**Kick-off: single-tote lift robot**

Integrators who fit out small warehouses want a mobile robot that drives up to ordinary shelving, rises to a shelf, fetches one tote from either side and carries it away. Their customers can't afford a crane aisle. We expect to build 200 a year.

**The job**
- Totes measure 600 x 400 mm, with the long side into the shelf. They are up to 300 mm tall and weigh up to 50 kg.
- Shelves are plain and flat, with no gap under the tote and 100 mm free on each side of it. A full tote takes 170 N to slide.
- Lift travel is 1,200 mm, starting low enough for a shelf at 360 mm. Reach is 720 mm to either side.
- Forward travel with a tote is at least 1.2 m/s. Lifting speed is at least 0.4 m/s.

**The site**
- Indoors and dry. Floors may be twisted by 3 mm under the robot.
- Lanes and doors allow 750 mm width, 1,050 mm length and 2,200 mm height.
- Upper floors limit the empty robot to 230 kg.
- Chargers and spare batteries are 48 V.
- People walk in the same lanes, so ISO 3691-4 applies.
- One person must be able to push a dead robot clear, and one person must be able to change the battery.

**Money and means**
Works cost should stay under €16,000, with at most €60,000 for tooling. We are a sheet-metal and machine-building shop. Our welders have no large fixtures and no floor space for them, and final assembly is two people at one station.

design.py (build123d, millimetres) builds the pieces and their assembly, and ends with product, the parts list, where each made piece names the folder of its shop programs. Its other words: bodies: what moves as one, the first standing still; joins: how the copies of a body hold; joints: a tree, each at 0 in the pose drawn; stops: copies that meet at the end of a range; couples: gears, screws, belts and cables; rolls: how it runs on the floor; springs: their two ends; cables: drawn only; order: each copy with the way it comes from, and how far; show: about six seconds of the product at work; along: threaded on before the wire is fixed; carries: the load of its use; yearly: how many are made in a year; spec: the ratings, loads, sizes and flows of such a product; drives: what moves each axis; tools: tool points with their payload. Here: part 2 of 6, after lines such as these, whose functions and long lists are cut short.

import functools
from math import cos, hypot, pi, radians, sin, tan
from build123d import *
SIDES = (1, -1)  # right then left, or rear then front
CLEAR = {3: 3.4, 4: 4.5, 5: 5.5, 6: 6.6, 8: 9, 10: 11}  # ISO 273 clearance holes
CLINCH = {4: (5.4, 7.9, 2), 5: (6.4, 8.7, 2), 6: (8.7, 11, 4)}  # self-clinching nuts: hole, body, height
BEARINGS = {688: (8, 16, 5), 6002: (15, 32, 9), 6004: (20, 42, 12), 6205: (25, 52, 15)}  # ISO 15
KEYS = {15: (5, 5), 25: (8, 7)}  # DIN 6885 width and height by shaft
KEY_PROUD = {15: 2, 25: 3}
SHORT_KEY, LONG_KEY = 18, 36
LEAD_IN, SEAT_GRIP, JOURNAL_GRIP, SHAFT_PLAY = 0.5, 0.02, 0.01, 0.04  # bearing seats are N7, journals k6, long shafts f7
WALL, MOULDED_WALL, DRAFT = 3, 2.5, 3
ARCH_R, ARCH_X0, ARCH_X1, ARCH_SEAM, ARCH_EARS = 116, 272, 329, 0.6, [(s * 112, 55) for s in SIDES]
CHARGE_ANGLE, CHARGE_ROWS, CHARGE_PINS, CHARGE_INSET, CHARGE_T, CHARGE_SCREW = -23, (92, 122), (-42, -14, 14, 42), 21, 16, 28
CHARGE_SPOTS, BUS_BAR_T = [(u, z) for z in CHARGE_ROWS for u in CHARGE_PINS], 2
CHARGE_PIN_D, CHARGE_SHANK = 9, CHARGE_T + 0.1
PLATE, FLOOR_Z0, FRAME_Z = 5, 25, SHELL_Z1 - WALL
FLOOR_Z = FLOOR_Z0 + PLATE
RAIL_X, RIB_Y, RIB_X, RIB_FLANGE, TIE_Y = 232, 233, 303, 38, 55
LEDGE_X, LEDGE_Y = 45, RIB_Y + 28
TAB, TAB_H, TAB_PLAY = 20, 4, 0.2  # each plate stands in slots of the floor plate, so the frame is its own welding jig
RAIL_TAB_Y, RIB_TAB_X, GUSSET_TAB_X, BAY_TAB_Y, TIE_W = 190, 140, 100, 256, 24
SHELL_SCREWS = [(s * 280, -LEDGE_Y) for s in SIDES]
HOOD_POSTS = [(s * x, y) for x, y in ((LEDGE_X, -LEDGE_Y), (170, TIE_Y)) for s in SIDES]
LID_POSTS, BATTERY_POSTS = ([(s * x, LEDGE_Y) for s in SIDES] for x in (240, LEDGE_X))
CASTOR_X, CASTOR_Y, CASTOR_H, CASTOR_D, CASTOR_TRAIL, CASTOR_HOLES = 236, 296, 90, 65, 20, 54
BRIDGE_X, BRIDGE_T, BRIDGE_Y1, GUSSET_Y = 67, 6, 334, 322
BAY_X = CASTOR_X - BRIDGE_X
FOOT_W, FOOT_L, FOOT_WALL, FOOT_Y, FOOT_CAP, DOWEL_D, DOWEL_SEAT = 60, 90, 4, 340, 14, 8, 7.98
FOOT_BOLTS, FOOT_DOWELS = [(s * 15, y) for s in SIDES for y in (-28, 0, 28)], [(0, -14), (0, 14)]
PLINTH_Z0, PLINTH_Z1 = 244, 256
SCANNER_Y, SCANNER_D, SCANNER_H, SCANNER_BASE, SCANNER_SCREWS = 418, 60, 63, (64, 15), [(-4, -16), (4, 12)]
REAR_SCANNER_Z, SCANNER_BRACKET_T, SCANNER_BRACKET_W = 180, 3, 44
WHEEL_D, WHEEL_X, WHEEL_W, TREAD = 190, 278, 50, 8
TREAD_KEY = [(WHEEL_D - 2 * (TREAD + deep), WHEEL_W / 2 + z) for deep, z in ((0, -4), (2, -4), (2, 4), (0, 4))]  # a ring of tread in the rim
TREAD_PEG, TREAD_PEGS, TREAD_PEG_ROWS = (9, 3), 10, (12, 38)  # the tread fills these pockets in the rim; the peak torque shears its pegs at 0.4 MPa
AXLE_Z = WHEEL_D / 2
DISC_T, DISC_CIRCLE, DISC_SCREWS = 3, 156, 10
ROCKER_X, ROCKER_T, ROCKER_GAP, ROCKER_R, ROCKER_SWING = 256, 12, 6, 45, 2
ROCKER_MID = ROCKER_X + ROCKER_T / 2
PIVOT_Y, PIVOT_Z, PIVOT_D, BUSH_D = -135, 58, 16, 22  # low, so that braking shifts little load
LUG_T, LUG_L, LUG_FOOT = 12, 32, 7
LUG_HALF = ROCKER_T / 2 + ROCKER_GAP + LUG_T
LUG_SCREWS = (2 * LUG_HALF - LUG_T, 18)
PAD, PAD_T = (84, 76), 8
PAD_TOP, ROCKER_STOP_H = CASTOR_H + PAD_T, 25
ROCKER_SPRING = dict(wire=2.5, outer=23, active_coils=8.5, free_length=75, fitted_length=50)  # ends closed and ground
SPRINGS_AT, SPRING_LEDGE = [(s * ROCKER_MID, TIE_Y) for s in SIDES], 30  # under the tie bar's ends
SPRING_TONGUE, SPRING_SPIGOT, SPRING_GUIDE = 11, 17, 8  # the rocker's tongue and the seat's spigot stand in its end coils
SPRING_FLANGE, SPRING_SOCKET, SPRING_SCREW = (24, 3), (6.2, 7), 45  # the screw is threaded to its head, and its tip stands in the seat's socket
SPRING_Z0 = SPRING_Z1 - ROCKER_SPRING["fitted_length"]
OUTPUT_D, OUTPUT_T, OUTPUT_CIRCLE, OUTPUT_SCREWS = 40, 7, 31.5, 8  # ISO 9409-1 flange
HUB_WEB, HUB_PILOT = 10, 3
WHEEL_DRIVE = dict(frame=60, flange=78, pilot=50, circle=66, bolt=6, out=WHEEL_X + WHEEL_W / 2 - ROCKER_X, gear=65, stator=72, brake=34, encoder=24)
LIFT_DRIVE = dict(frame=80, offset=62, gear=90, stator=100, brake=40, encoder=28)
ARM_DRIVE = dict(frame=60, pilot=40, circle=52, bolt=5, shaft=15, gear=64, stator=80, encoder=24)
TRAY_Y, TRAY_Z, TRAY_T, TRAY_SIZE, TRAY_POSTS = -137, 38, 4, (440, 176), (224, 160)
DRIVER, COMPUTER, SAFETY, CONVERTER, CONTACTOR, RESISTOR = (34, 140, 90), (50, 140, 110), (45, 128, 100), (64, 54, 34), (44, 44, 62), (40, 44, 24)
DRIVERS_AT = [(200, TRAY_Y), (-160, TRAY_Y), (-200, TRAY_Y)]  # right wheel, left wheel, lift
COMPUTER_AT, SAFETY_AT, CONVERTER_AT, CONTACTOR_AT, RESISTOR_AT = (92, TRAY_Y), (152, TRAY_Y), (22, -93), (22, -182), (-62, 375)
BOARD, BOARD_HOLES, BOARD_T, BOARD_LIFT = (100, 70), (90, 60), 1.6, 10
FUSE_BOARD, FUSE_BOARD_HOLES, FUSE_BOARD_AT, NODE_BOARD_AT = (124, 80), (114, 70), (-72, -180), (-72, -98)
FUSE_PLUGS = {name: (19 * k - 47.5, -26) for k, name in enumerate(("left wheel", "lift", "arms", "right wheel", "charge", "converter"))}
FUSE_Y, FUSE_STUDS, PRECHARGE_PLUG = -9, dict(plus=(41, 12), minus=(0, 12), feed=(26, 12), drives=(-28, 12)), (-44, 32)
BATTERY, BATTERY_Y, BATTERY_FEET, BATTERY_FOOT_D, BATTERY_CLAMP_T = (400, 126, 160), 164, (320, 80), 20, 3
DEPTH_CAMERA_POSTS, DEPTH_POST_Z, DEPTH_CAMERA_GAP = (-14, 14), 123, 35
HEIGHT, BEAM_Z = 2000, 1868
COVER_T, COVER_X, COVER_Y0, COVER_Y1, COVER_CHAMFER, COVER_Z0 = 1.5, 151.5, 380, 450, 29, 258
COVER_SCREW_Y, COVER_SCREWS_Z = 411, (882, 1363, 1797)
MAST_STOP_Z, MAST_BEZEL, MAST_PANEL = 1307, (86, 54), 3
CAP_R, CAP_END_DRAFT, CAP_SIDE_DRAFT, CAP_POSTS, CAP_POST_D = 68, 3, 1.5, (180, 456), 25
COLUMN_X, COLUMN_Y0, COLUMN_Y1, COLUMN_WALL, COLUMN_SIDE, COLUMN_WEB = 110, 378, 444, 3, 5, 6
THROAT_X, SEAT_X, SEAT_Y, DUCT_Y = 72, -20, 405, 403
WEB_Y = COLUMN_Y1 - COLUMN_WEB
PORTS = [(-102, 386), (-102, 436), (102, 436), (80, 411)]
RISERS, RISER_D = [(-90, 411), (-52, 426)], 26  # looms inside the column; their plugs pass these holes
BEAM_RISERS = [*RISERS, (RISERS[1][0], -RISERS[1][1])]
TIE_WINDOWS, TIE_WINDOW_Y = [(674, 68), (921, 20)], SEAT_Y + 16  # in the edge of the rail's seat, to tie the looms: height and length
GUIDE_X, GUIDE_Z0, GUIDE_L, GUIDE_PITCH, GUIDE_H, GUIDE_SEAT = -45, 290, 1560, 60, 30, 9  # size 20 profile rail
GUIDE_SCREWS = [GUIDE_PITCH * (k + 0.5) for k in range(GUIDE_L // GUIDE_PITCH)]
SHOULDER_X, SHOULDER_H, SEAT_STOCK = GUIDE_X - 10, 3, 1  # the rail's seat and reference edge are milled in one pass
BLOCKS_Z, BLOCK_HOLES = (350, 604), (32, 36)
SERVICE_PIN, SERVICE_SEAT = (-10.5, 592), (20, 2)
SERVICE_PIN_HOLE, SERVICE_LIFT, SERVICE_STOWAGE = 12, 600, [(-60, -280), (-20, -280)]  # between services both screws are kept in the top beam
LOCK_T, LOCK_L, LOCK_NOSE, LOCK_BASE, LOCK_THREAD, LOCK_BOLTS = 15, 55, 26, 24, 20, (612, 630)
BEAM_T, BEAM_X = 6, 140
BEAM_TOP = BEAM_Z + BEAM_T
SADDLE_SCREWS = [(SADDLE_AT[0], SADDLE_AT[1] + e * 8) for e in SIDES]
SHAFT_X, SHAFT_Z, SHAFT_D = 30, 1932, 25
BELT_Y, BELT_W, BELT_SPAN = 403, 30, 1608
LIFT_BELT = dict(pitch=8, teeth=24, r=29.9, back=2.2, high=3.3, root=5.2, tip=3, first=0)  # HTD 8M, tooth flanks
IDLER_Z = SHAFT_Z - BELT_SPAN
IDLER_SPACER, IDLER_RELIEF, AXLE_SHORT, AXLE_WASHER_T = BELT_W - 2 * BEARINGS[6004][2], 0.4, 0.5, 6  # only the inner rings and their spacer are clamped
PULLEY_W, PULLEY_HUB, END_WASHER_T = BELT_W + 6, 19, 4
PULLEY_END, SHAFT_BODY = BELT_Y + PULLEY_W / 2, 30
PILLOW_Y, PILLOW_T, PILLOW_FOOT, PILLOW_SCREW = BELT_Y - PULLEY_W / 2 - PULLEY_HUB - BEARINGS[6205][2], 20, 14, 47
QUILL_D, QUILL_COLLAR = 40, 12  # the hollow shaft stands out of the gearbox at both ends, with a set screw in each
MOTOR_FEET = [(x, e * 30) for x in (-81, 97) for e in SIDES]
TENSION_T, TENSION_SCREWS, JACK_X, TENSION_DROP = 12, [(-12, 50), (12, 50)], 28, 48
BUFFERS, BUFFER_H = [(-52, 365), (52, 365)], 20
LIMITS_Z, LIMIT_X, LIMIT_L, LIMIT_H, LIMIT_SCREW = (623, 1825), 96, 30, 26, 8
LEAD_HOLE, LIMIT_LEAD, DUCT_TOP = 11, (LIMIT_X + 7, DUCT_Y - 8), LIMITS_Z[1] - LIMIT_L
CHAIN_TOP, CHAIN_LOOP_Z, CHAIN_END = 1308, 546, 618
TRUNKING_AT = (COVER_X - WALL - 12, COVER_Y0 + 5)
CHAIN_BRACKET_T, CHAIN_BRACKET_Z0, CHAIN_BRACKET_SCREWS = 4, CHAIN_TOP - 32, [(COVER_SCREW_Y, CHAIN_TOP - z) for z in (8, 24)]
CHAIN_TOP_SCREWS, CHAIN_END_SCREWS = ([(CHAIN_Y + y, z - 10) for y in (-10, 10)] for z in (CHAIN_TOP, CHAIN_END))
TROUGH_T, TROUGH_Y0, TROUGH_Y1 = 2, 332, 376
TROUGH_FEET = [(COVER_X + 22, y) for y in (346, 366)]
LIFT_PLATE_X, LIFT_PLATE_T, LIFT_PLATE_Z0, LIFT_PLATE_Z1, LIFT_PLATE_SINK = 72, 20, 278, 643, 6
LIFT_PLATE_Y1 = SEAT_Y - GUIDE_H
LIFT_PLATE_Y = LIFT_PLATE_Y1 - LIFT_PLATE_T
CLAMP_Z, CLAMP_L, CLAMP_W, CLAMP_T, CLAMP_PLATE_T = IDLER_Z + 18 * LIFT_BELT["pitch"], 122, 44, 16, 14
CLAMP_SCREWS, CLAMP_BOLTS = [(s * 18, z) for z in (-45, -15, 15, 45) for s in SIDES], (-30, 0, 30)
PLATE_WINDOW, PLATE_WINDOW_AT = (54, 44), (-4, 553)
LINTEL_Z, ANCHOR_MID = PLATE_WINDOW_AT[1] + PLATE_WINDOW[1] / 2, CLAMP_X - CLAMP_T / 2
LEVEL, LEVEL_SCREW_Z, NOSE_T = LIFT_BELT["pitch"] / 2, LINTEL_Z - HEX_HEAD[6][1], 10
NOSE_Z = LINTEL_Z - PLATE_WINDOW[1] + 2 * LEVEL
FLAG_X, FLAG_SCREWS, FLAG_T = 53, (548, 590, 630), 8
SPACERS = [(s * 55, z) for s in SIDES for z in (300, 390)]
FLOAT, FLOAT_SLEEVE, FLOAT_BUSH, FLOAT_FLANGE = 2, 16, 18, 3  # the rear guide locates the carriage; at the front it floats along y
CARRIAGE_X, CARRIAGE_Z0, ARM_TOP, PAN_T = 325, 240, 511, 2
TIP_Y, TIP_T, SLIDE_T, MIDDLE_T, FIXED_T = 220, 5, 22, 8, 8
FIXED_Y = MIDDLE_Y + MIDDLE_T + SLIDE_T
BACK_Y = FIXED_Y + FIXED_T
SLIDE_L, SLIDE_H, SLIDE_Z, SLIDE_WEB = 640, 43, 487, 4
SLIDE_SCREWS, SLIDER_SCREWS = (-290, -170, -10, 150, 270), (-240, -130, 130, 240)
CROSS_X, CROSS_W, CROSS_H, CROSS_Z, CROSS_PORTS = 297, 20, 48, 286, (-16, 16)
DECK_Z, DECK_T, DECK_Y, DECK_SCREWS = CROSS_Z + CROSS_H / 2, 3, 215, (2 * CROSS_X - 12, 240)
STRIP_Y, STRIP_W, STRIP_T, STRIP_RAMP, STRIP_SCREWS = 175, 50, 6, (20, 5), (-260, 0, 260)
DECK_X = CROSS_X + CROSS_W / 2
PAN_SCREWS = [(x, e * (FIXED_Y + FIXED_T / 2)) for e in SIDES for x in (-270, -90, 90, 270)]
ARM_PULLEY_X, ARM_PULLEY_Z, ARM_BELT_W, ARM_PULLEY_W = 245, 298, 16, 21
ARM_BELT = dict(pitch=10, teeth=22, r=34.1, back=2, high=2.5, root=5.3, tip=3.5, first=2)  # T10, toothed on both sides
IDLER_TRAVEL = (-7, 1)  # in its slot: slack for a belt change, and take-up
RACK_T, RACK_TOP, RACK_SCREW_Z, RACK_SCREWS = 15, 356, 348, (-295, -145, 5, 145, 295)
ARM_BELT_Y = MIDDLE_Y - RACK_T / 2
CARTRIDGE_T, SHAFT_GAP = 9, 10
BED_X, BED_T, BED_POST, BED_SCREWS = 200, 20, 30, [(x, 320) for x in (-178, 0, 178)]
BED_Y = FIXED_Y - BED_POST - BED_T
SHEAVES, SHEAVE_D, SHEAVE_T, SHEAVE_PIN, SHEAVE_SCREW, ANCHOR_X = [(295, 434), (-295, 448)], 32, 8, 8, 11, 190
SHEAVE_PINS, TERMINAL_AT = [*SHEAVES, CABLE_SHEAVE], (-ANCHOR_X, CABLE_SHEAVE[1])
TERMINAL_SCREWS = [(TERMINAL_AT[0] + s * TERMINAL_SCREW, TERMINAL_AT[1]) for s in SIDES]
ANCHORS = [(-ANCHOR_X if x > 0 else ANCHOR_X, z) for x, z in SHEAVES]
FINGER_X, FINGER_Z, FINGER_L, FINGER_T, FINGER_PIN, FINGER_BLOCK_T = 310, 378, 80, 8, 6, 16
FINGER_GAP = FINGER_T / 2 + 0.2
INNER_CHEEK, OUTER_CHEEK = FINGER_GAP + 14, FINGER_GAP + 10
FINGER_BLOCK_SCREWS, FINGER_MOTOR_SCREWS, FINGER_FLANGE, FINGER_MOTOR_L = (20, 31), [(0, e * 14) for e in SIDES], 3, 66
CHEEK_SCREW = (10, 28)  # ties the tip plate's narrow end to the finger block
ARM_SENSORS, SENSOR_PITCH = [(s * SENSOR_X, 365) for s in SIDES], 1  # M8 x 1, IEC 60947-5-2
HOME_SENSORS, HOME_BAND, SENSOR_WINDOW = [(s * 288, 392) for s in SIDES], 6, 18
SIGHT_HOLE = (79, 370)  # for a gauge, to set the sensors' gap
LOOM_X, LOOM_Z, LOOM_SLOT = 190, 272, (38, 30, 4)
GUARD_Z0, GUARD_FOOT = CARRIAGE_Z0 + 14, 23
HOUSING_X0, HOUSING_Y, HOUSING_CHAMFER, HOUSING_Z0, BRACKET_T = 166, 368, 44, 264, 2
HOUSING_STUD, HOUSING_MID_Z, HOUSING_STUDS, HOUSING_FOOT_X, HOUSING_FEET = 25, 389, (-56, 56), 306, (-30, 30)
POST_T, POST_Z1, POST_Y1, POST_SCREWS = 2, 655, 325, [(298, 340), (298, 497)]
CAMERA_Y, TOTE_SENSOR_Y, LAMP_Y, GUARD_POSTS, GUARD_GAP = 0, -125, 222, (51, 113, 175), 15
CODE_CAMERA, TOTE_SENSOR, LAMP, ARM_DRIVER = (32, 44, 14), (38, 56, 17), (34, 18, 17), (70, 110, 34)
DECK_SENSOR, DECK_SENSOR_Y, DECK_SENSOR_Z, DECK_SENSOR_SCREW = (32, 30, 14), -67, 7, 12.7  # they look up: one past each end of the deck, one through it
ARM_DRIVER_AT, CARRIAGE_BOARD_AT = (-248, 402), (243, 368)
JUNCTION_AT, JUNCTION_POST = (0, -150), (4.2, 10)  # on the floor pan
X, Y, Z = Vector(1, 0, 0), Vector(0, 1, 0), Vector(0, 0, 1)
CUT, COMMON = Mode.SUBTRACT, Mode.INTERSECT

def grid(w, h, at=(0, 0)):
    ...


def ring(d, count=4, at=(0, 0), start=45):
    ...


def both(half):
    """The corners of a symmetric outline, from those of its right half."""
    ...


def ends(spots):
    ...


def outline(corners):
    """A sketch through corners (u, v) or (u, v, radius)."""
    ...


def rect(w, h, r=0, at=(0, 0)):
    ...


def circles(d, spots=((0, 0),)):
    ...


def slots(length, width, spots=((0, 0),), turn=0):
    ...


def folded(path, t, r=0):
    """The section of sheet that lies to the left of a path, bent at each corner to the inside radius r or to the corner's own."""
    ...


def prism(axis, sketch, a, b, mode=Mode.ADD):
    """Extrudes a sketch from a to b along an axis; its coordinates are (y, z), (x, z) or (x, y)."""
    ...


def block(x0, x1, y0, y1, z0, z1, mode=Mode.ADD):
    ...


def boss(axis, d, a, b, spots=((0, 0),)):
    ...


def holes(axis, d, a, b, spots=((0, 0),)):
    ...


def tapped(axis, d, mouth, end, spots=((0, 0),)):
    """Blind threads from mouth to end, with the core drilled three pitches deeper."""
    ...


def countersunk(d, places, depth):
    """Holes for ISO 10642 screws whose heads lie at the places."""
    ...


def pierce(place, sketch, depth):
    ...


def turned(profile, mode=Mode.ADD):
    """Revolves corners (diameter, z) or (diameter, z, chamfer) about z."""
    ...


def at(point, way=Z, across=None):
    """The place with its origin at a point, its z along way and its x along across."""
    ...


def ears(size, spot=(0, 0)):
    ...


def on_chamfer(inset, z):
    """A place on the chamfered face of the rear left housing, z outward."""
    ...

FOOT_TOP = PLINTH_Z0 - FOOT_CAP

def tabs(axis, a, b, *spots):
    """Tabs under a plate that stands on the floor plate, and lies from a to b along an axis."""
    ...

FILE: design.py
def make_side_rail():
    with BuildPart() as p:
        block(0, PLATE, -RIB_Y, RIB_Y, FLOOR_Z, FRAME_Z)
        tabs("x", 0, PLATE, RAIL_TAB_Y, -RAIL_TAB_Y)
        prism("x", rect(76, 96, 10, (0, AXLE_Z + 7)), 0, PLATE, CUT)
        prism("x", rect(TIE_W + TAB_PLAY, 2 * PLATE, at=(TIE_Y, FRAME_Z)), 0, PLATE, CUT)
        holes("x", 24, 0, PLATE, [(PIVOT_Y, PIVOT_Z)])  # clears the pivot pin's head
        holes("x", 5, 0, PLATE, [(y, AXLE_Z + z) for y, z in ARCH_EARS])
    return p.part


def make_cross_rib():
    """The rockers pass through its notched ends, whose lower edges stop them."""
    swing = radians(ROCKER_SWING)
    low = round(PIVOT_Z + (PAD_TOP - PIVOT_Z) / cos(swing) - (RIB_Y + PLATE + PIVOT_Y) * tan(swing), 1)
    high, inner = FRAME_Z - PLATE - ROCKER_STOP_H + 2, ROCKER_X - ROCKER_GAP
    with BuildPart() as p:
        prism("x", folded([(RIB_FLANGE, FRAME_Z), (0, FRAME_Z), (0, FLOOR_Z)], PLATE, PLATE), -RIB_X, RIB_X)
        tabs("y", 0, PLATE, RIB_TAB_X, -RIB_TAB_X)
        for s in SIDES:
            prism("y", rect(72, 84, 12, (s * 72, 97)), 0, PLATE, CUT)
            prism("y", rect(96, 42, 5, (s * 182, 126)), 0, PLATE, CUT)  # loom way
            prism("y", outline([(s * inner, low, 3), (s * RIB_X, low), (s * RIB_X, high), (s * inner, high, 3)]), 0, PLATE, CUT)
        holes("z", 5, FRAME_Z - PLATE, FRAME_Z, [(x, LEDGE_Y - RIB_Y) for x, _ in SHELL_SCREWS + HOOD_POSTS[:2] + LID_POSTS])
        holes("z", 6, FRAME_Z - PLATE, FRAME_Z, both([(ROCKER_MID, LEDGE_Y - RIB_Y)]))
    return p.part


def make_tie_bar():
    """Its ends take the thrust of the rockers' springs, and their shoulders locate it on the side rails."""
    neck, end, half = RAIL_X + PLATE + TAB_PLAY, ROCKER_MID + SPRING_FLANGE[0] / 2, SPRING_LEDGE / 2
    with BuildPart() as p:
        prism("z", outline(both([(neck, -TIE_W / 2), (neck, -half), (end, -half, 10), (end, half, 10), (neck, half), (neck, TIE_W / 2)])), 0, PLATE)
        holes("z", 5, 0, PLATE, [(x, 0) for x, _ in HOOD_POSTS[2:]])
        countersunk(6, [Pos(x, 0, PLATE) for x, _ in SPRINGS_AT], PLATE)
    return p.part


def make_castor_bridge():
    with BuildPart() as p:
        prism("y", folded(both([(BRIDGE_X, FLOOR_Z), (BRIDGE_X, CASTOR_H + BRIDGE_T)]), BRIDGE_T, BRIDGE_T), RIB_Y + PLATE - CASTOR_Y, BRIDGE_Y1 - CASTOR_Y)
        for s in SIDES:
            tabs("x", s * BRIDGE_X, s * (BRIDGE_X - BRIDGE_T), BAY_TAB_Y - CASTOR_Y)
        holes("z", 6, CASTOR_H, CASTOR_H + BRIDGE_T, grid(CASTOR_HOLES, CASTOR_HOLES))
    return p.part


def make_bay_wall():
    """Ties a front gusset to the cross rib, as the castor bridges do at the rear."""
    with BuildPart() as p:
        block(0, PLATE, -BRIDGE_Y1, -RIB_Y - PLATE, FLOOR_Z, CASTOR_H)
        tabs("x", 0, PLATE, -BAY_TAB_Y)
    return p.part


def make_mast_foot():
    with BuildPart() as p:
        prism("z", rect(FOOT_W, FOOT_L, 2 * FOOT_WALL), 0, FOOT_TOP - FLOOR_Z)
        prism("z", rect(FOOT_W - 2 * FOOT_WALL, FOOT_L - 2 * FOOT_WALL, FOOT_WALL), 0, FOOT_TOP - FLOOR_Z, CUT)
        holes("y", 4, 0, FOOT_L / 2, [(x, DEPTH_POST_Z - FLOOR_Z) for x in DEPTH_CAMERA_POSTS])
    return p.part


def make_foot_cap():
    """Both caps are faced in one set-up after welding, so that the columns stand parallel."""
    with BuildPart() as p:
        prism("z", rect(FOOT_W, FOOT_L, 2 * FOOT_WALL), 0, FOOT_CAP)
        holes("z", 10, 0, FOOT_CAP, FOOT_BOLTS)
        holes("z", DOWEL_SEAT, 0, FOOT_CAP, FOOT_DOWELS)
    return p.part


def make_keel():
    with BuildPart() as p:
        block(-PLATE / 2, PLATE / 2, RIB_Y + PLATE, FOOT_Y - FOOT_L / 2, FLOOR_Z, FRAME_Z - 20)
        tabs("x", -PLATE / 2, PLATE / 2, BAY_TAB_Y)
    return p.part


def make_gusset():
    x0, x1 = FOOT_W / 2, BAY_X
    with BuildPart() as p:
        prism("y", outline([(x0, FLOOR_Z), (x1, FLOOR_Z), (x1, 70), (x0 + 12, 105, 10), (x0, 105)]), -PLATE / 2, PLATE / 2)
        tabs("y", -PLATE / 2, PLATE / 2, GUSSET_TAB_X)
    return p.part


def make_pivot_lug():
    """A fork in one piece, built about the pivot; its cheeks are reamed in line."""
    sole, gap = FLOOR_Z - PIVOT_Z, LUG_HALF - LUG_T
    with BuildPart() as p:
        prism("y", outline(both([(LUG_HALF, sole), (LUG_HALF, LUG_L / 2, 2), (gap, LUG_L / 2, 2), (gap, sole + LUG_FOOT, 5.5)])), -LUG_L / 2, LUG_L / 2)
        holes("x", PIVOT_D, -LUG_HALF, LUG_HALF)
        tapped("z", 6, sole, sole + 13, grid(*LUG_SCREWS))
    return p.part


# ---------------------------------------------------------------- wheel drives
def make_rocker():
    """The gearbox is piloted in its tail, the spring stands on a ledge behind it, and a tab under its nose locates the castor pad."""
    r, top, low, nose, axle = ROCKER_R, AXLE_Z + ROCKER_R, PIVOT_Z - 18, -CASTOR_Y - 22, (0, AXLE_Z)
    back, tail = TIE_Y - SPRING_LEDGE / 2, TIE_Y + SPRING_LEDGE / 2
    side = [(nose, PAD_TOP), (PIVOT_Y - 80, PAD_TOP, 20), (PIVOT_Y - 17, low, 12), (PIVOT_Y + 25, low, 30), (PIVOT_Y + 55, AXLE_Z - r, 30),
            (tail, AXLE_Z - r, 25), (tail, SPRING_Z0, 2), (back, SPRING_Z0, 2), (back, top, back - 1), (nose + 28, top, 20), (nose, PAD_TOP + 14, 6)]
    tongue = both([(SPRING_TONGUE / 2, 0), (SPRING_TONGUE / 2, SPRING_GUIDE, 3)])
    window = [(-r - 5, AXLE_Z - 27, 10), (-r - 5, top - 18, 10), (PIVOT_Y - 45, top - 18, 10), (PIVOT_Y - 45, PAD_TOP + 2, 8), (PIVOT_Y + 35, AXLE_Z - 27, 10)]
    with BuildPart() as p:
        prism("x", outline(side) - outline(window), 0, ROCKER_T)
        prism("x", outline(tongue).moved(Pos(TIE_Y, SPRING_Z0)), 0, ROCKER_T)
        prism("x", rect(TAB, PAD_T, at=(-CASTOR_Y, PAD_TOP - PAD_T / 2 + 1)), 0, ROCKER_T)
        holes("x", WHEEL_DRIVE["pilot"], 0, ROCKER_T, [axle])
        holes("x", CLEAR[6], 0, ROCKER_T, ring(WHEEL_DRIVE["circle"], at=axle))
        holes("x", BUSH_D, 0, ROCKER_T, [(PIVOT_Y, PIVOT_Z)])
    return p.part


def make_castor_pad():
    with BuildPart() as p:
        prism("z", rect(*PAD, 6), 0, PAD_T)
        prism("z", rect(ROCKER_T + TAB_PLAY, TAB + TAB_PLAY, at=(ROCKER_MID - CASTOR_X, 0)), 0, PAD_T, CUT)
        holes("z", 6, 0, PAD_T, grid(CASTOR_HOLES, CASTOR_HOLES))
    return p.part


def make_pivot_bush():
    """Pressed 0.04 tight into the rocker up to its collar."""
    d, z0, z1 = BUSH_D + 0.04, 0.2 - ROCKER_GAP, ROCKER_T + ROCKER_GAP - 0.2
    with BuildPart() as p:
        turned([(PIVOT_D, z0, LEAD_IN), (28, z0, LEAD_IN), (28, 0), (d, 0), (d, z1, LEAD_IN), (PIVOT_D, z1, LEAD_IN)])
    return p.part


def make_pivot_pin():
    d, grip = PIVOT_D - 0.1, -2 * LUG_HALF - 0.2
    with BuildPart() as p:
        turned([(0, 3), (21, 3, LEAD_IN), (21, 0), (d, 0), (d, grip), (12, grip), (12, grip - 1.35), (d, grip - 1.35), (d, grip - 5, 1), (0, grip - 5)])
    return p.part


def make_rocker_spring():
    d, length = ROCKER_SPRING["outer"], ROCKER_SPRING["fitted_length"]
    with BuildPart() as p:
        boss("z", d, 0, length)
        holes("z", d - 2 * ROCKER_SPRING["wire"], 0, length)
    return p.part


def make_spring_seat():
    """z = 0 lies on the spring. The screw's tip turns in its greased socket."""
    (d, top), (socket, deep) = SPRING_FLANGE, SPRING_SOCKET
    with BuildPart() as p:
        turned([(0, -SPRING_GUIDE), (SPRING_SPIGOT, -SPRING_GUIDE, 2 * LEAD_IN), (SPRING_SPIGOT, 0), (d, 0), (d, top, LEAD_IN),
                (socket, top, LEAD_IN), (socket, top - deep), (0, top - deep)])
    return p.part


def tread_pegs(mode):
    """Drilled pockets round the rim, or the tread that fills them."""
    d, deep = TREAD_PEG
    for x, y in ring(WHEEL_D - 2 * TREAD, TREAD_PEGS, start=0):
        for z in TREAD_PEG_ROWS:
            place = at((x, y, z), Vector(x, y).normalized(), Z)
            half = outline([(0, -deep - 0.3 * d), (d / 2, -deep), (d / 2, 1), (0, 1)])
            revolve(half.moved(place * Plane.XZ.location), place.z_axis, mode=mode)


def make_wheel_hub():
    """z = 0 is the wheel's inner face. It is piloted on the gearbox's flange, and bolted to it in the tyre's middle plane."""
    rim, seat, z1 = WHEEL_D - 2 * TREAD, WHEEL_W / 2, WHEEL_W - DISC_T
    with BuildPart() as p:
        turned([(56, 0, LEAD_IN), (rim, 0), *TREAD_KEY, (rim, z1), (46, z1, LEAD_IN), (46, seat + HUB_WEB), (20, seat + HUB_WEB),
                (20, seat), (OUTPUT_D, seat), (OUTPUT_D, seat - HUB_PILOT, LEAD_IN), (56, seat - HUB_PILOT)])
        holes("z", CLEAR[5], seat, seat + HUB_WEB, ring(OUTPUT_CIRCLE, OUTPUT_SCREWS))
        holes("z", 36, 0, z1, ring(108, 5, start=0))
        tread_pegs(CUT)
        tapped("z", 4, z1, z1 - 9, ring(DISC_CIRCLE, DISC_SCREWS, start=18))
    return p.part


def make_tyre():
    """A crowned tread, moulded onto the hub's blasted and primed rim and into its pockets."""
    rim, shoulder = WHEEL_D - 2 * TREAD, WHEEL_D - 1
    with BuildPart() as p:
        turned([(rim, 0), (shoulder, 0, 2.5), (WHEEL_D, WHEEL_W / 2), (shoulder, WHEEL_W, 2.5), (rim, WHEEL_W), *TREAD_KEY[::-1]])
        tread_pegs(Mode.ADD)
    return p.part


def make_wheel_disc():
    with BuildPart() as p:
        boss("z", WHEEL_D - 2 * TREAD - 3, 0, DISC_T)
        countersunk(4, [Pos(*q, DISC_T) for q in ring(DISC_CIRCLE, DISC_SCREWS, start=18)], DISC_T)
    return p.part


# ---------------------------------------------------------------- electrics of the base
TRAY_EARS = [q for size, spot in [*[(DRIVER, s) for s in DRIVERS_AT], (COMPUTER, COMPUTER_AT), (SAFETY, SAFETY_AT), (CONVERTER, CONVERTER_AT), (CONTACTOR, CONTACTOR_AT)]
             for q in ears(size, spot)]

def make_electronics_plate():
    with BuildPart() as p:
        prism("z", rect(*TRAY_SIZE, 6, (0, TRAY_Y)), 0, TRAY_T)
        holes("z", CLEAR[5], 0, TRAY_T, grid(*TRAY_POSTS, (0, TRAY_Y)))
        holes("z", 4, 0, TRAY_T, TRAY_EARS)
        holes("z", 3, 0, TRAY_T, grid(*FUSE_BOARD_HOLES, FUSE_BOARD_AT) + grid(*BOARD_HOLES, NODE_BOARD_AT))
    return p.part


def bare_board(size=BOARD, screws=BOARD_HOLES, pegs=()):
    with BuildPart() as p:
        prism("z", rect(*size), 0, BOARD_T)
        holes("z", 3.2, 0, BOARD_T, grid(*screws))
        for spot in pegs:
            holes("z", 2.4, 0, BOARD_T, [spot])
    return p.part


def make_fuse_board():
    return bare_board(FUSE_BOARD, FUSE_BOARD_HOLES, [(x, FUSE_Y) for x, _ in FUSE_PLUGS.values()])


def make_node_board():
    return bare_board()


def make_junction_board():
    return bare_board()


def make_battery_clamp():
    """Holds the battery down, with its feet in the floor plate."""
    with BuildPart() as p:
        prism("z", rect(2 * LEDGE_X + 20, 68, 6, (0, -24)), 0, BATTERY_CLAMP_T)
        holes("z", CLEAR[5], 0, BATTERY_CLAMP_T, [(x, 0) for x, _ in BATTERY_POSTS])
    return p.part


def make_scanner_bracket():
    """Stands the rear scanner on the mast foot."""
    t, half, y, top = SCANNER_BRACKET_T, SCANNER_BRACKET_W / 2, FOOT_Y + FOOT_L / 2, REAR_SCANNER_Z
    with BuildPart() as p:
        prism("x", folded([(SCANNER_Y + 24, top), (y, top), (y, DEPTH_POST_Z - 20)], t, t), -half, half)
        holes("y", CLEAR[4], y, y + t, [(x, DEPTH_POST_Z) for x in DEPTH_CAMERA_POSTS])
        holes("z", CLEAR[4], top - t, top, [(x, SCANNER_Y + v) for x, v in SCANNER_SCREWS])
        holes("z", 9, top - t, top, [(0, SCANNER_Y)])
    return p.part


def make_charging_block():
    """y is up from the floor, z outward."""
    with BuildPart() as p:
        prism("z", outline(both([(55, FLOOR_Z), (55, CHARGE_ROWS[1] + 14, 6)])), -CHARGE_T, 0)
        holes("z", CHARGE_PIN_D + 0.2, -CHARGE_T, 0, CHARGE_SPOTS)
        tapped("y", 5, FLOOR_Z, FLOOR_Z + 17, [(s * CHARGE_SCREW, -CHARGE_T / 2) for s in SIDES])
    return p.part


def make_charging_pin():
    """Goes through the block, so that its screw clamps it straight onto the bus bar."""
    d, back = CHARGE_PIN_D, -CHARGE_SHANK
    with BuildPart() as p:
        turned([(0, back), (d, back, 0.3), (d, 0), (d + 2, 0), (d + 2, 2), (d, 2), (d, 15, 1.5), (0, 15)])
        tapped("z", 5, back, back + 10)
    return p.part


def make_bus_bar():
    with BuildPart() as p:
        prism("z", rect(100, 14, 3), 0, BUS_BAR_T)
        holes("z", CLEAR[5], 0, BUS_BAR_T, [(u, 0) for u in CHARGE_PINS])
    return p.part


# ---------------------------------------------------------------- portal
def column_section(stock=0):
    """The extrusion, with its screw ports at the core size of M8, and that much stock on the rail's seat."""
    w, x, y0, y1, web, side = COLUMN_WALL, COLUMN_X, COLUMN_Y0, COLUMN_Y1, COLUMN_Y1 - COLUMN_WALL, COLUMN_X - COLUMN_SIDE
    seat = [(-THROAT_X, SEAT_Y - SHOULDER_H, 1), (SHOULDER_X + stock, SEAT_Y - SHOULDER_H), (SHOULDER_X + stock, SEAT_Y - stock), (SEAT_X, SEAT_Y - stock, stock)]
    rim = outline([(-x, y0, 2), (-THROAT_X, y0, 2), *seat, (SEAT_X, WEB_Y, 1), (THROAT_X, WEB_Y, 1),
                   (THROAT_X, DUCT_Y, 2), (x, DUCT_Y, 2), (x, y1, 2), (-x, y1, 2)])
    left = [(-side, y0 + 15), (15 - x, y0 + 15), (15 - x, y0 + w), (-THROAT_X - w, y0 + w), (-THROAT_X - w, web), (15 - x, web), (15 - x, y1 - 15), (-side, y1 - 15)]
    middle = [(-THROAT_X, SEAT_Y + 7), (SEAT_X - w, SEAT_Y + 7), (SEAT_X - w, web), (-THROAT_X, web)]
    right = [(THROAT_X + w, DUCT_Y + 15), (THROAT_X + 15, DUCT_Y + 15), (THROAT_X + 15, DUCT_Y + w), (side, DUCT_Y + w), (side, y1 - 15), (x - 15, y1 - 15), (x - 15, web), (THROAT_X + w, web)]
    return rim - [outline([(*q, 3) for q in void]) for void in (left, middle, right)] - circles(6.8, PORTS)


def stop_window():
    """Takes the stop switch, and opens the hollow beside it to its plug."""
    return circles(34, [(0, MAST_STOP_Z)]) + rect(14, MAST_BEZEL[1], 5.5, (SEAT_X - 2, MAST_STOP_Z))


def tie_windows():
    return [rect(14, length, 5.5, (SEAT_X - 2, z)) for z, length in TIE_WINDOWS]


def column(rear):
    section, window, ties = column_section(), stop_window(), tie_windows()
    with BuildPart() as p:
        prism("z", section, PLINTH_Z1, BEAM_Z)
        holes("z", 8, PLINTH_Z1, PLINTH_Z1 + 22, PORTS)
        holes("z", 8, BEAM_Z - 22, BEAM_Z, PORTS)
        holes("y", 5, SEAT_Y, SEAT_Y + 8, [(GUIDE_X, GUIDE_Z0 + z) for z in GUIDE_SCREWS])
        holes("y", CLINCH[6][0], WEB_Y, COLUMN_Y1, [(SHAFT_X + x, IDLER_Z + z) for x, z in TENSION_SCREWS])
        prism("y", window, SEAT_Y, COLUMN_Y1, CUT)
        for tie in ties:
            prism("y", tie, SEAT_Y, TIE_WINDOW_Y, CUT)
        holes("y", SERVICE_PIN_HOLE, WEB_Y, COLUMN_Y1, [(SERVICE_PIN[0], SERVICE_PIN[1] + SERVICE_LIFT)])
        for s in SIDES:
            holes("x", 5, s * COLUMN_X, s * (COLUMN_X - COLUMN_SIDE - 1), [(COVER_SCREW_Y, z) for z in COVER_SCREWS_Z] + CHAIN_BRACKET_SCREWS * (rear and s > 0))
        if rear:
            holes("y", 3, DUCT_Y, DUCT_Y + 4, [(LIMIT_X, z + e * LIMIT_SCREW) for z in LIMITS_Z for e in SIDES])
        else:
            mirror(about=Plane.XZ, mode=Mode.REPLACE)
    return p.part


def make_rear_column():
    return column(True)


def make_front_column():
    return column(False)


PILLOW_FEET = [(SHAFT_X + s * PILLOW_SCREW, e * (PILLOW_Y + PILLOW_T / 2)) for e in SIDES for s in SIDES]


def make_top_beam():
    """Its ends close the cap from below, so that no finger reaches the pulleys."""
    neck, tip, run = COLUMN_X + 12, COLUMN_Y1 + 1.5, LIFT_BELT["r"] - 0.5
    end = [(neck, COLUMN_Y0 - 12, 0), (neck, COLUMN_Y0 - 5, 0), (BEAM_X, COLUMN_Y0 - 5, 2), (BEAM_X, tip - 24, 8), (BEAM_X - 24, tip, 8)]
    with BuildPart() as p:
        prism("y", folded(both([(-BEAM_X, 62), (-BEAM_X, 0)]), BEAM_T, 9), -COLUMN_Y0 + 10, COLUMN_Y0 - 10)
        for e in SIDES:
            prism("z", outline([(x, e * y, r) for x, y, r in both(end)]), 0, BEAM_T)
        prism("z", slots(BELT_W + 12, 11, ends([(SHAFT_X + s * run, BELT_Y) for s in SIDES]), 90), 0, BEAM_T, CUT)
        prism("z", rect(22.6, 10.6, 1, TRUNKING_AT), 0, BEAM_T, CUT)
        holes("z", CLEAR[8], 0, BEAM_T, ends(PORTS))
        holes("z", RISER_D, 0, BEAM_T, BEAM_RISERS)
        holes("z", LEAD_HOLE, 0, BEAM_T, [LIMIT_LEAD])
        holes("z", 6, 0, BEAM_T, ends(BUFFERS) + PILLOW_FEET + MOTOR_FEET)
        holes("z", CLEAR[5], 0, BEAM_T, grid(*CAP_POSTS))
        holes("z", CLEAR[4], 0, BEAM_T, SADDLE_SCREWS)
        holes("z", 10, 0, BEAM_T, SERVICE_STOWAGE)
    return p.part


def make_cap_post():
    high = HEIGHT - WALL - BEAM_TOP
    with BuildPart() as p:
        boss("z", CAP_POST_D, 0, high)
        tapped("z", 5, 0, 14)
    return p.part


def make_bearing_block():
    """Built about the shaft, with y up; the bearing enters at z = 0, and its lip keeps the shaft in the gearbox."""
    _, d, w = BEARINGS[6205]
    sole = BEAM_TOP - SHAFT_Z
    with BuildPart() as p:
        prism("z", outline(both([(PILLOW_SCREW + 9, sole), (PILLOW_SCREW + 9, sole + PILLOW_FOOT), (35, sole + PILLOW_FOOT, 6), (35, 35, 24)])), -PILLOW_T, 0)
        turned([(0, 0), (d - SEAT_GRIP + 2 * LEAD_IN, 0), (d - SEAT_GRIP, -LEAD_IN), (d - SEAT_GRIP, -w), (0, -w)], CUT)
        holes("z", d - 7, -PILLOW_T, 0)
        holes("y", CLEAR[6], sole, sole + PILLOW_FOOT, [(s * PILLOW_SCREW, -PILLOW_T / 2) for s in SIDES])
    return p.part


LIFT_KEYS = (LIFT_DRIVE["gear"] / 4, BELT_Y - 7)
ARM_KEYS = (ARM_BELT_Y, -ARM_BELT_Y, BACK_Y + ARM_DRIVE["gear"] / 2)
REAR_ARM_SHAFT = dict(d=ARM_DRIVE["shaft"], span=(SHAFT_GAP / 2, BACK_Y + ARM_DRIVE["gear"] - 6), keys=ARM_KEYS[::2], key_length=SHORT_KEY)
FRONT_ARM_SHAFT = dict(REAR_ARM_SHAFT, span=(-BACK_Y, -SHAFT_GAP / 2), keys=ARM_KEYS[1:2])


def shaft(d, span, keys, key_length):
    """Ground, along y, with its keyways on top. Its bearings slide on, and are set with a retaining compound that can be undone."""
    w, h = KEYS[d]
    with BuildPart() as p:
        boss("y", d - SHAFT_PLAY, *span)
        chamfer(p.edges().filter_by(GeomType.CIRCLE), 2 * LEAD_IN)
        prism("z", slots(key_length, w, [(0, y) for y in keys], 90), d / 2 + KEY_PROUD[d] - h, d, CUT)
    return p.part


def make_cross_shaft():
    """One for each belt, from the gearbox's hollow shaft at z = 0. The end screw clamps pulley and bearing on its shoulder."""
    d, seat, (w, h) = SHAFT_D - SHAFT_PLAY / 2, SHAFT_D + JOURNAL_GRIP, KEYS[SHAFT_D]
    collar, hub, end = LIFT_DRIVE["gear"] / 2 + QUILL_COLLAR + 0.5, PILLOW_Y + BEARINGS[6205][2], PULLEY_END - 0.5
    with BuildPart() as p:
        turned([(0, 1), (d, 1, 2 * LEAD_IN), (d, collar), (SHAFT_BODY, collar, LEAD_IN), (SHAFT_BODY, PILLOW_Y, LEAD_IN), (seat, PILLOW_Y), (seat, hub),
                (d, hub + 1), (d, end, 2 * LEAD_IN), (0, end)])
        prism("x", slots(LONG_KEY, w, [(0, z) for z in LIFT_KEYS], 90), SHAFT_D / 2 + KEY_PROUD[SHAFT_D] - h, SHAFT_D, CUT)
        tapped("z", 5, end, end - 14)
    return p.part


def make_end_washer():
    with BuildPart() as p:
        boss("z", 34, 0, END_WASHER_T)
        countersunk(5, [Pos(0, 0, END_WASHER_T)], END_WASHER_T)
    return p.part


def make_rear_arm_shaft():
    return shaft(**REAR_ARM_SHAFT)


def make_front_arm_shaft():
    return shaft(**FRONT_ARM_SHAFT)


def make_lift_idler():
    """Runs on the belt's teeth. One bearing seats on its shoulder; the other is pressed in by both rings until it meets the spacer."""
    d, (_, seat, _), half = 2 * (LIFT_BELT["r"] - LIFT_BELT["high"]), BEARINGS[6004], PULLEY_W / 2

    def side(e, shoulder):
        return [(d, e * (half - 2)), (67, e * (half - 2)), (67, e * half), (seat - SEAT_GRIP, e * half, LEAD_IN), (seat - SEAT_GRIP, e * shoulder), (37, e * shoulder)]

    with BuildPart() as p:
        turned(side(1, IDLER_SPACER / 2 - IDLER_RELIEF) + side(-1, IDLER_SPACER / 2)[::-1])
    return p.part


def make_idler_spacer():
    return make_washer(BEARINGS[6004][0] + 0.1, 26, IDLER_SPACER)


def make_lift_axle_washer():
    """Bridges the axle's end, and carries the screw's whole preload onto the inner ring."""
    return make_washer(8.5, 26, AXLE_WASHER_T)


def axle(d, seat, collar, stand):
    with BuildPart() as p:
        turned([(8.5, 0), (collar, 0, LEAD_IN), (collar, stand), (d, stand), (d, stand + seat, LEAD_IN), (8.5, stand + seat)])
    return p.part


LIFT_AXLE_STAND = WEB_Y - TENSION_T - BELT_Y - BELT_W / 2
ARM_AXLE_STAND = FIXED_Y - ARM_BELT_Y - BEARINGS[6002][2]


def make_lift_axle():
    """The inner rings stand still under the belt's pull, so it slides into them (g6)."""
    return axle(BEARINGS[6004][0] - SHAFT_PLAY / 2, BELT_W - AXLE_SHORT, 26, LIFT_AXLE_STAND)


def make_arm_axle():
    return axle(15, 2 * BEARINGS[6002][2], 19.5, ARM_AXLE_STAND)


def make_tension_block():
    """Built about the idler; the jack screw draws it down its slots, and its long toe takes the belt's moment."""
    half = TENSION_T / 2
    with BuildPart() as p:
        prism("y", outline([(-22, -TENSION_DROP, 3), (JACK_X + 9, -TENSION_DROP, 3), (JACK_X + 9, 100, 3), (6, 100, 3), (6, 64, 6), (-22, 64, 3)]), -half, half)
        holes("y", 8, -half, half)
        prism("y", slots(17, 7, TENSION_SCREWS, 90), -half, half, CUT)
        tapped("z", 6, -TENSION_DROP, 20 - TENSION_DROP, [(JACK_X, 0)])
    return p.part


def make_chain_trough():
    x, t = COVER_X, TROUGH_T
    with BuildPart() as p:
        prism("z", folded([(x - 30, TROUGH_Y0), (x + t, TROUGH_Y0), (x + t, TROUGH_Y1)], t, t), PLINTH_Z1 + 12, CHAIN_TOP)
        prism("y", folded([(x, PLINTH_Z1 + 12), (x, PLINTH_Z1), (x + 32, PLINTH_Z1)], t, t), TROUGH_Y0 + 6, TROUGH_Y1)
        holes("x", CLEAR[3], x, x + t, CHAIN_TOP_SCREWS)
        holes("z", CLEAR[5], PLINTH_Z1, PLINTH_Z1 + t, TROUGH_FEET)
    return p.part


def make_chain_bracket():
    """Holds chain, trough and trunking on the column, clear of its cover."""
    t = CHAIN_BRACKET_T
    with BuildPart() as p:
        prism("z", folded([(COLUMN_X, COVER_SCREW_Y + 10), (COLUMN_X, COVER_Y0 - t), (COVER_X - t, COVER_Y0 - t), (COVER_X - t, TROUGH_Y0 + 4)], t, t), CHAIN_BRACKET_Z0, CHAIN_TOP)
        holes("x", CLEAR[5], COLUMN_X, COLUMN_X + t, CHAIN_BRACKET_SCREWS)
        holes("x", 3, COVER_X - t, COVER_X, CHAIN_TOP_SCREWS)
    return p.part


# ---------------------------------------------------------------- carriage
BLOCK_SCREWS = [q for z in BLOCKS_Z for q in grid(*BLOCK_HOLES, (GUIDE_X, z))]
CLAMP_BOLTS_AT = [(ANCHOR_MID, CLAMP_Z + z) for z in CLAMP_BOLTS]
LOCK_BOLTS_AT = [(SERVICE_PIN[0], z) for z in LOCK_BOLTS]
FLAG_SCREWS_AT = [(FLAG_X, z) for z in FLAG_SCREWS]
CROSS_SCREWS = [(s * CROSS_X, CROSS_Z + z) for s in SIDES for z in CROSS_PORTS]


def lift_plate(rear):
    t, sink = LIFT_PLATE_T, LIFT_PLATE_SINK
    with BuildPart() as p:
        prism("y", outline(both([(LIFT_PLATE_X, LIFT_PLATE_Z0, 3), (LIFT_PLATE_X, LIFT_PLATE_Z1, 3)])), 0, t)
        prism("y", rect(*PLATE_WINDOW, 6, PLATE_WINDOW_AT), 0, t, CUT)
        prism("y", slots(34, 12, [(GUIDE_X, 596)], 90), 0, t, CUT)
        holes("y", CLEAR[10], 0, t, [SERVICE_PIN])
        holes("y", SERVICE_SEAT[0], 0, SERVICE_SEAT[1], [SERVICE_PIN])
        tapped("y", 6, t, t - 13, LOCK_BOLTS_AT)
        prism("y", rect(50, 90, 8, (10, 350)), 0, t, CUT)  # reaches the idler
        prism("y", slots(7 + 2 * LEVEL, 7, CLAMP_BOLTS_AT, 90), 0, t, CUT)
        for d, deep in ((CLEAR[5], t), (10.5, sink)):
            holes("y", d, 0, deep, BLOCK_SCREWS + FLAG_SCREWS_AT * rear)
        holes("y", 8, 0, t, SPACERS)
        if not rear:
            mirror(about=Plane.XZ, mode=Mode.REPLACE)
    return p.part


def make_rear_lift_plate():
    return lift_plate(True)


def make_front_lift_plate():
    return lift_plate(False)


def make_belt_anchor():
    """Built about its middle; the toothed clamp plate draws the belt against one face, and its nose reaches into the lift plate's window."""
    h, y0, y1, end = CLAMP_T / 2, LIFT_PLATE_Y1 - BELT_Y, CLAMP_W / 2, CLAMP_L / 2
    tip, neck, low, top = y0 + 1 - LIFT_PLATE_T, y0 + 16, NOSE_Z - CLAMP_Z, NOSE_Z + NOSE_T - CLAMP_Z
    with BuildPart() as p:
        prism("x", outline([(y0, -end, 2), (y1, -end, 2), (y1, end, 2), (neck, end, 6), (neck, top, 2), (tip, top, 1), (tip, low, 1), (y0, low, 3.5)]), -h, h)
        holes("x", 4, -h, h, CLAMP_SCREWS)
        tapped("y", 6, y0, y0 + 14, [(0, z) for z in CLAMP_BOLTS])
        holes("z", 6, low, top, [(0, y0 - LIFT_PLATE_T / 2)])
    return p.part


def make_lock_block():
    """y = 0 lies on the lift plate's back. It carries the service screw between rail seat and belt, up to the column's web."""
    h, z, top = LOCK_T / 2, SERVICE_PIN[1], LIFT_PLATE_Z1 - 2
    low, high = z - LOCK_NOSE / 2, z + LOCK_NOSE / 2 - 2
    with BuildPart() as p:
        prism("x", outline([(0, low, 1), (LOCK_L, low, 2), (LOCK_L, high, 2), (LOCK_BASE, high, 3.5), (LOCK_BASE, top, 2), (0, top, 1)]), -h, h)
        holes("y", CLEAR[10], 0, LOCK_L - LOCK_THREAD, [(0, z)])
        holes("y", 10, 0, LOCK_L, [(0, z)])
        holes("y", CLEAR[6], 0, LOCK_BASE, [(0, v) for v in LOCK_BOLTS])
    return p.part


def make_limit_flag():
    with BuildPart() as p:
        block(-10, 14, -FLAG_T / 2, FLAG_T / 2, FLAG_SCREWS[0] - 10, FLAG_SCREWS[-1] + 10)
        holes("y", 5, -FLAG_T, FLAG_T, [(0, z) for z in FLAG_SCREWS])
    return p.part


def spacer(length):
    with BuildPart() as p:
        turned([(CLEAR[8], 0), (29, 0, LEAD_IN), (29, length, LEAD_IN), (CLEAR[8], length)])
    return p.part


def make_carriage_spacer():
    return spacer(LIFT_PLATE_Y - BACK_Y)


def make_float_spacer():
    return spacer(LIFT_PLATE_Y - BACK_Y - FLOAT)


def make_float_sleeve():
    """Bolted hard on its spacer; the front fixed plate slides on it."""
    d, z = FLOAT_SLEEVE - 0.05, FIXED_T + 2 * FLOAT
    with BuildPart() as p:
        turned([(8.5, 0), (d, 0, LEAD_IN), (d, z), (21, z), (21, z + FLOAT_FLANGE, LEAD_IN), (8.5, z + FLOAT_FLANGE)])
    return p.part


def fixed_plate(end):
    """y = 0 is its middle. The front arm is the rear one turned round, but both are driven at -x."""
    h, shaft_at = FIXED_T / 2, (-ARM_PULLEY_X, ARM_PULLEY_Z)
    feet = [(s * HOUSING_FOOT_X, HOUSING_MID_Z + z) for s in SIDES for z in HOUSING_FEET if end < 0 or s < 0]
    with BuildPart() as p:
        prism("y", outline(both([(CARRIAGE_X, CARRIAGE_Z0 + PAN_T, 2), (CARRIAGE_X, ARM_TOP, 2)])), -h, h)
        for s in SIDES:
            prism("y", rect(64, 64, 10, (s * 120, 306)), -h, h, CUT)
            prism("y", rect(*LOOM_SLOT, (s * LOOM_X, LOOM_Z)), -h, h, CUT)
        holes("y", ARM_DRIVE["pilot"], -h, h, [shaft_at])
        holes("y", CLEAR[5] if end > 0 else 5, -h, h, ring(ARM_DRIVE["circle"], at=shaft_at))
        prism("y", slots(8 + IDLER_TRAVEL[1] - IDLER_TRAVEL[0], 8.5, [(ARM_PULLEY_X + sum(IDLER_TRAVEL) / 2, ARM_PULLEY_Z)]), -h, h, CUT)
        prism("y", slots(28, 6, [(end * x, z) for x, z in ANCHORS]), -h, h, CUT)
        holes("y", CLEAR[8] if end > 0 else FLOAT_BUSH, -h, h, SPACERS)
        holes("y", 3, -h, h, [(end * x, z) for x, z in TERMINAL_SCREWS])
        holes("y", CLEAR[6], -h, h, CROSS_SCREWS)
        holes("y", CLEAR[5], -h, h, [(x, SLIDE_Z) for x in SLIDER_SCREWS])
        holes("y", 5, -h, h, feet + BED_SCREWS + (POST_SCREWS if end > 0 else []))
        tapped("z", 4, CARRIAGE_Z0 + PAN_T, CARRIAGE_Z0 + 12, [(x, 0) for x, y in PAN_SCREWS if y > 0])
        if end > 0:
            holes("y", 8, -h, h, ARM_SENSORS + HOME_SENSORS)
        else:
            holes("y", 4, -h, h, ears(ARM_DRIVER, ARM_DRIVER_AT))
            holes("y", 3, -h, h, grid(*BOARD_HOLES[::-1], CARRIAGE_BOARD_AT))
    return p.part


def make_rear_fixed_plate():
    return fixed_plate(1)


def make_front_fixed_plate():
    return fixed_plate(-1)


def cross_section():
    side = [(CROSS_W / 2, -CROSS_H / 2, 1), (CROSS_W / 2, 6, 0.5), (CROSS_W / 2 - 2, 6, 0.5), (CROSS_W / 2 - 2, 10, 0.5), (CROSS_W / 2, 10, 0.5), (CROSS_W / 2, CROSS_H / 2, 1)]
    return outline(both(side)) - rect(10, 18, 2) - circles(5, [(0, z) for z in CROSS_PORTS])


END_EARS = [y for size, y0 in ((CODE_CAMERA, CAMERA_Y), (TOTE_SENSOR, TOTE_SENSOR_Y), (LAMP, LAMP_Y)) for _, y in ears(size, (0, y0))]


def make_cross_beam():
    section = cross_section()
    with BuildPart() as p:
        prism("y", section, -FIXED_Y, FIXED_Y)
        for e in SIDES:
            holes("y", 6, e * FIXED_Y, e * (FIXED_Y - 15), [(0, z) for z in CROSS_PORTS])
        tapped("z", 4, CROSS_H / 2, CROSS_H / 2 - 8, [(DECK_SCREWS[0] / 2 - CROSS_X, e * DECK_SCREWS[1] / 2) for e in SIDES])
        holes("x", 4, 0, CROSS_W / 2, [(y, 0) for y in END_EARS])
        holes("x", 5, 0, CROSS_W / 2, [(y, 0) for y in GUARD_POSTS])
        holes("x", 3, -CROSS_W / 2, CROSS_W / 2, [(DECK_SENSOR_Y + e * DECK_SENSOR_SCREW, 0) for e in SIDES])
    return p.part


def make_deck():
    with BuildPart() as p:
        prism("x", folded(both([(DECK_Y, -22), (DECK_Y, DECK_T)]), DECK_T, DECK_T), 15 - ARM_PULLEY_X, ARM_PULLEY_X - 15)
        prism("z", rect(2 * DECK_X, 2 * DECK_Y - 14, 4), 0, DECK_T)
        for s in SIDES:
            prism("z", rect(245, 200, 30, (s * 148, 0)), 0, DECK_T, CUT)
        holes("z", CLEAR[4], 0, DECK_T, grid(*DECK_SCREWS))
        holes("z", 12, 0, DECK_T, [(CROSS_X - (CROSS_W + DECK_SENSOR[2]) / 2, DECK_SENSOR_Y)])
        holes("z", 3, 0, DECK_T, ends([(x, STRIP_Y) for x in STRIP_SCREWS]))
    return p.part


def make_wear_strip():
    """Its ends are ramps, so that a tote climbs on from a shelf that lies up to 4 too low."""
    run, fall = STRIP_RAMP
    with BuildPart() as p:
        prism("z", rect(2 * DECK_X, STRIP_W, 6), 0, STRIP_T)
        prism("y", outline(both([(DECK_X, 0), (DECK_X, STRIP_T - fall), (DECK_X - run, STRIP_T)])), -STRIP_W, STRIP_W, COMMON)
        countersunk(3, [Pos(x, 0, STRIP_T) for x in STRIP_SCREWS], STRIP_T)
    return p.part


def make_floor_pan():
    with BuildPart() as p:
        prism("y", folded(both([(-CARRIAGE_X, 18), (-CARRIAGE_X, 0)]), PAN_T, PAN_T), 1 - FIXED_Y, FIXED_Y - 1)
        prism("z", rect(2 * CARRIAGE_X - 20, 2 * BACK_Y + 4, 1), 0, PAN_T)
        holes("z", CLEAR[4], 0, PAN_T, PAN_SCREWS)
        holes("z", JUNCTION_POST[0], 0, PAN_T, grid(*BOARD_HOLES, JUNCTION_AT))
    return p.part


def make_camera_guard():
    with BuildPart() as p:
        prism("z", outline([(-22, -45, 3), (22, -45, 3), (22, 190, 3), (-22, 190, 3)]), 0, PAN_T)
        prism("z", rect(24, 38, 2, (0, CAMERA_Y)), 0, PAN_T, CUT)
        holes("z", CLEAR[5], 0, PAN_T, [(0, y) for y in GUARD_POSTS])
    return p.part


def make_belt_bed():
    """Holds the belt's top run up in the rack."""
    top = ARM_PULLEY_Z + ARM_BELT["r"] - ARM_BELT["high"] - 0.3
    with BuildPart() as p:
        prism("y", outline(both([(BED_X, top - 22, 2), (BED_X, top - 3), (BED_X - 12, top)])), 0, BED_T)
        holes("y", CLEAR[5], 0, BED_T, BED_SCREWS)
    return p.part

def make_belt_guard():
    """Covers belt, pulleys and rack toward the tote, and is notched from below for the shaft. Its foot lies between the belt's lower run and the looms."""
    t, end, low, deep, notch = PAN_T, CROSS_X - CROSS_W / 2 - 1, GUARD_Z0, FIXED_Y - BED_Y - 2, 18
    foot = ARM_PULLEY_X - notch / 2
    with BuildPart() as p:
        prism("z", folded(both([(end, deep), (end, 0)]), t, t), DECK_Z + 2, DECK_Z + 22)
        prism("y", outline(both([(end - 4, low, 3), (end - 4, RACK_TOP, 3)])), -t, 0)
        prism("y", slots(2 * (ARM_PULLEY_Z - low) + notch, notch, both([(ARM_PULLEY_X, low)]), 90), -t, 0, CUT)
        block(-foot, foot, -t, 0, low, low + 2 * t, CUT)
        prism("x", folded([(-t, low + 10), (-t, low), (GUARD_FOOT, low)], t, t), -foot, foot)
        holes("y", CLEAR[5], -t, 0, BED_SCREWS)
    return p.part


def make_bearing_cartridge():
    """z = 0 lies on the fixed plate."""
    d, pilot = BEARINGS[6002][1] - SEAT_GRIP, ARM_DRIVE["pilot"] - 0.05
    with BuildPart() as p:
        turned([(27, -4), (pilot, -4, LEAD_IN), (pilot, 0), (68, 0, LEAD_IN), (68, CARTRIDGE_T, LEAD_IN), (d, CARTRIDGE_T, LEAD_IN), (d, 0), (27, 0)])
        countersunk(5, [Pos(*q, CARTRIDGE_T) for q in ring(ARM_DRIVE["circle"])], CARTRIDGE_T)
    return p.part


def make_housing_bracket():
    """For the rear left housing; z = 0 is its middle."""
    x, knee = COVER_T + 1 - CARRIAGE_X, HOUSING_Y - HOUSING_CHAMFER + 1 - COVER_T * tan(pi / 8)
    with BuildPart() as p:
        prism("z", folded([(x + 24, knee + 24), (x, knee), (x, BACK_Y), (x + 26, BACK_Y)], BRACKET_T, BRACKET_T), -80, 80)
        holes("y", CLEAR[5], BACK_Y, BACK_Y + BRACKET_T, [(-HOUSING_FOOT_X, z) for z in HOUSING_FEET])
        block(x - 1, x + 30, knee - 6, knee + 30, -38, 38, CUT)
        for z in HOUSING_STUDS:
            pierce(on_chamfer(COVER_T, z), circles(CLINCH[5][0]), 3)
    return p.part


def make_screw_cap():
    with BuildPart() as p:
        turned([(CLEAR[5], 0), (21, 0), (21, 4, 1.5), (11.2, 4), (CLEAR[5], 1.15)])
    return p.part


# ---------------------------------------------------------------- arms
def make_middle_plate():
    t = MIDDLE_T
    with BuildPart() as p:
        prism("y", outline(both([(CARRIAGE_X, RACK_SCREW_Z - 8, 3), (CARRIAGE_X, ARM_TOP - 1, 3)])), 0, t)
        for spot in SHEAVE_PINS:
            prism("y", rect(SHEAVE_D + 6, SHEAVE_T + 0.4, at=spot), 0, t, CUT)
        prism("y", rect(SENSOR_WINDOW, SENSOR_WINDOW, 2, SIGHT_HOLE), 0, t, CUT)
        for s, (x, z) in zip(SIDES, HOME_SENSORS):
            prism("y", rect(2 * (CARRIAGE_X - abs(x) - HOME_BAND), SENSOR_WINDOW, 4, (s * CARRIAGE_X, z)), 0, t, CUT)
        holes("y", 3, 0, t, [(x, z + e * SHEAVE_SCREW) for x, z in SHEAVE_PINS for e in SIDES])
        holes("y", 4, 0, t, [(x, RACK_SCREW_Z) for x in RACK_SCREWS])
        holes("y", 5, 0, t, [(s * x, SLIDE_Z) for s in SIDES for x in SLIDE_SCREWS])
    return p.part


def make_rack():
    b = ARM_BELT
    tip = ARM_PULLEY_Z + b["r"] + b["back"]
    gap = [(-b["root"] / 2 - 0.2, tip), (-b["tip"] / 2 - 0.1, tip + b["high"] + 0.3), (b["tip"] / 2 + 0.1, tip + b["high"] + 0.3), (b["root"] / 2 + 0.2, tip)]
    end = SLIDE_L // 2
    teeth = [(b["first"] + x + u, z) for x in range(5 - end, end, b["pitch"]) for u, z in gap]
    with BuildPart() as p:
        prism("y", outline([(-end - 2, tip), *teeth, (end + 2, tip), (end + 2, RACK_TOP), (-end - 2, RACK_TOP)]), -RACK_T, 0)
        holes("y", 4.8, -RACK_T, 0, [(x, RACK_SCREW_Z) for x in RACK_SCREWS])  # coarse, to set the mesh
    return p.part


FINGER_BLOCK_SCREWS_AT = [(s * (FINGER_X - FINGER_GAP - 8), FINGER_Z + z) for s in SIDES for z in FINGER_BLOCK_SCREWS]
CHEEK_SCREWS_AT = [(s * (FINGER_X + CHEEK_SCREW[0]), FINGER_Z + CHEEK_SCREW[1]) for s in SIDES]
TIP_SCREWS = [(x, SLIDE_Z) for x in SLIDER_SCREWS]


def motor_pockets():
    x0, x1 = FINGER_X - INNER_CHEEK - FINGER_MOTOR_L - 3, FINGER_X - INNER_CHEEK + 0.7
    return [outline([(s * x, FINGER_Z + z, 3.5) for x, z in ((x0, -20), (x1, -20), (x1, 20), (x0, 20))]) for s in SIDES]
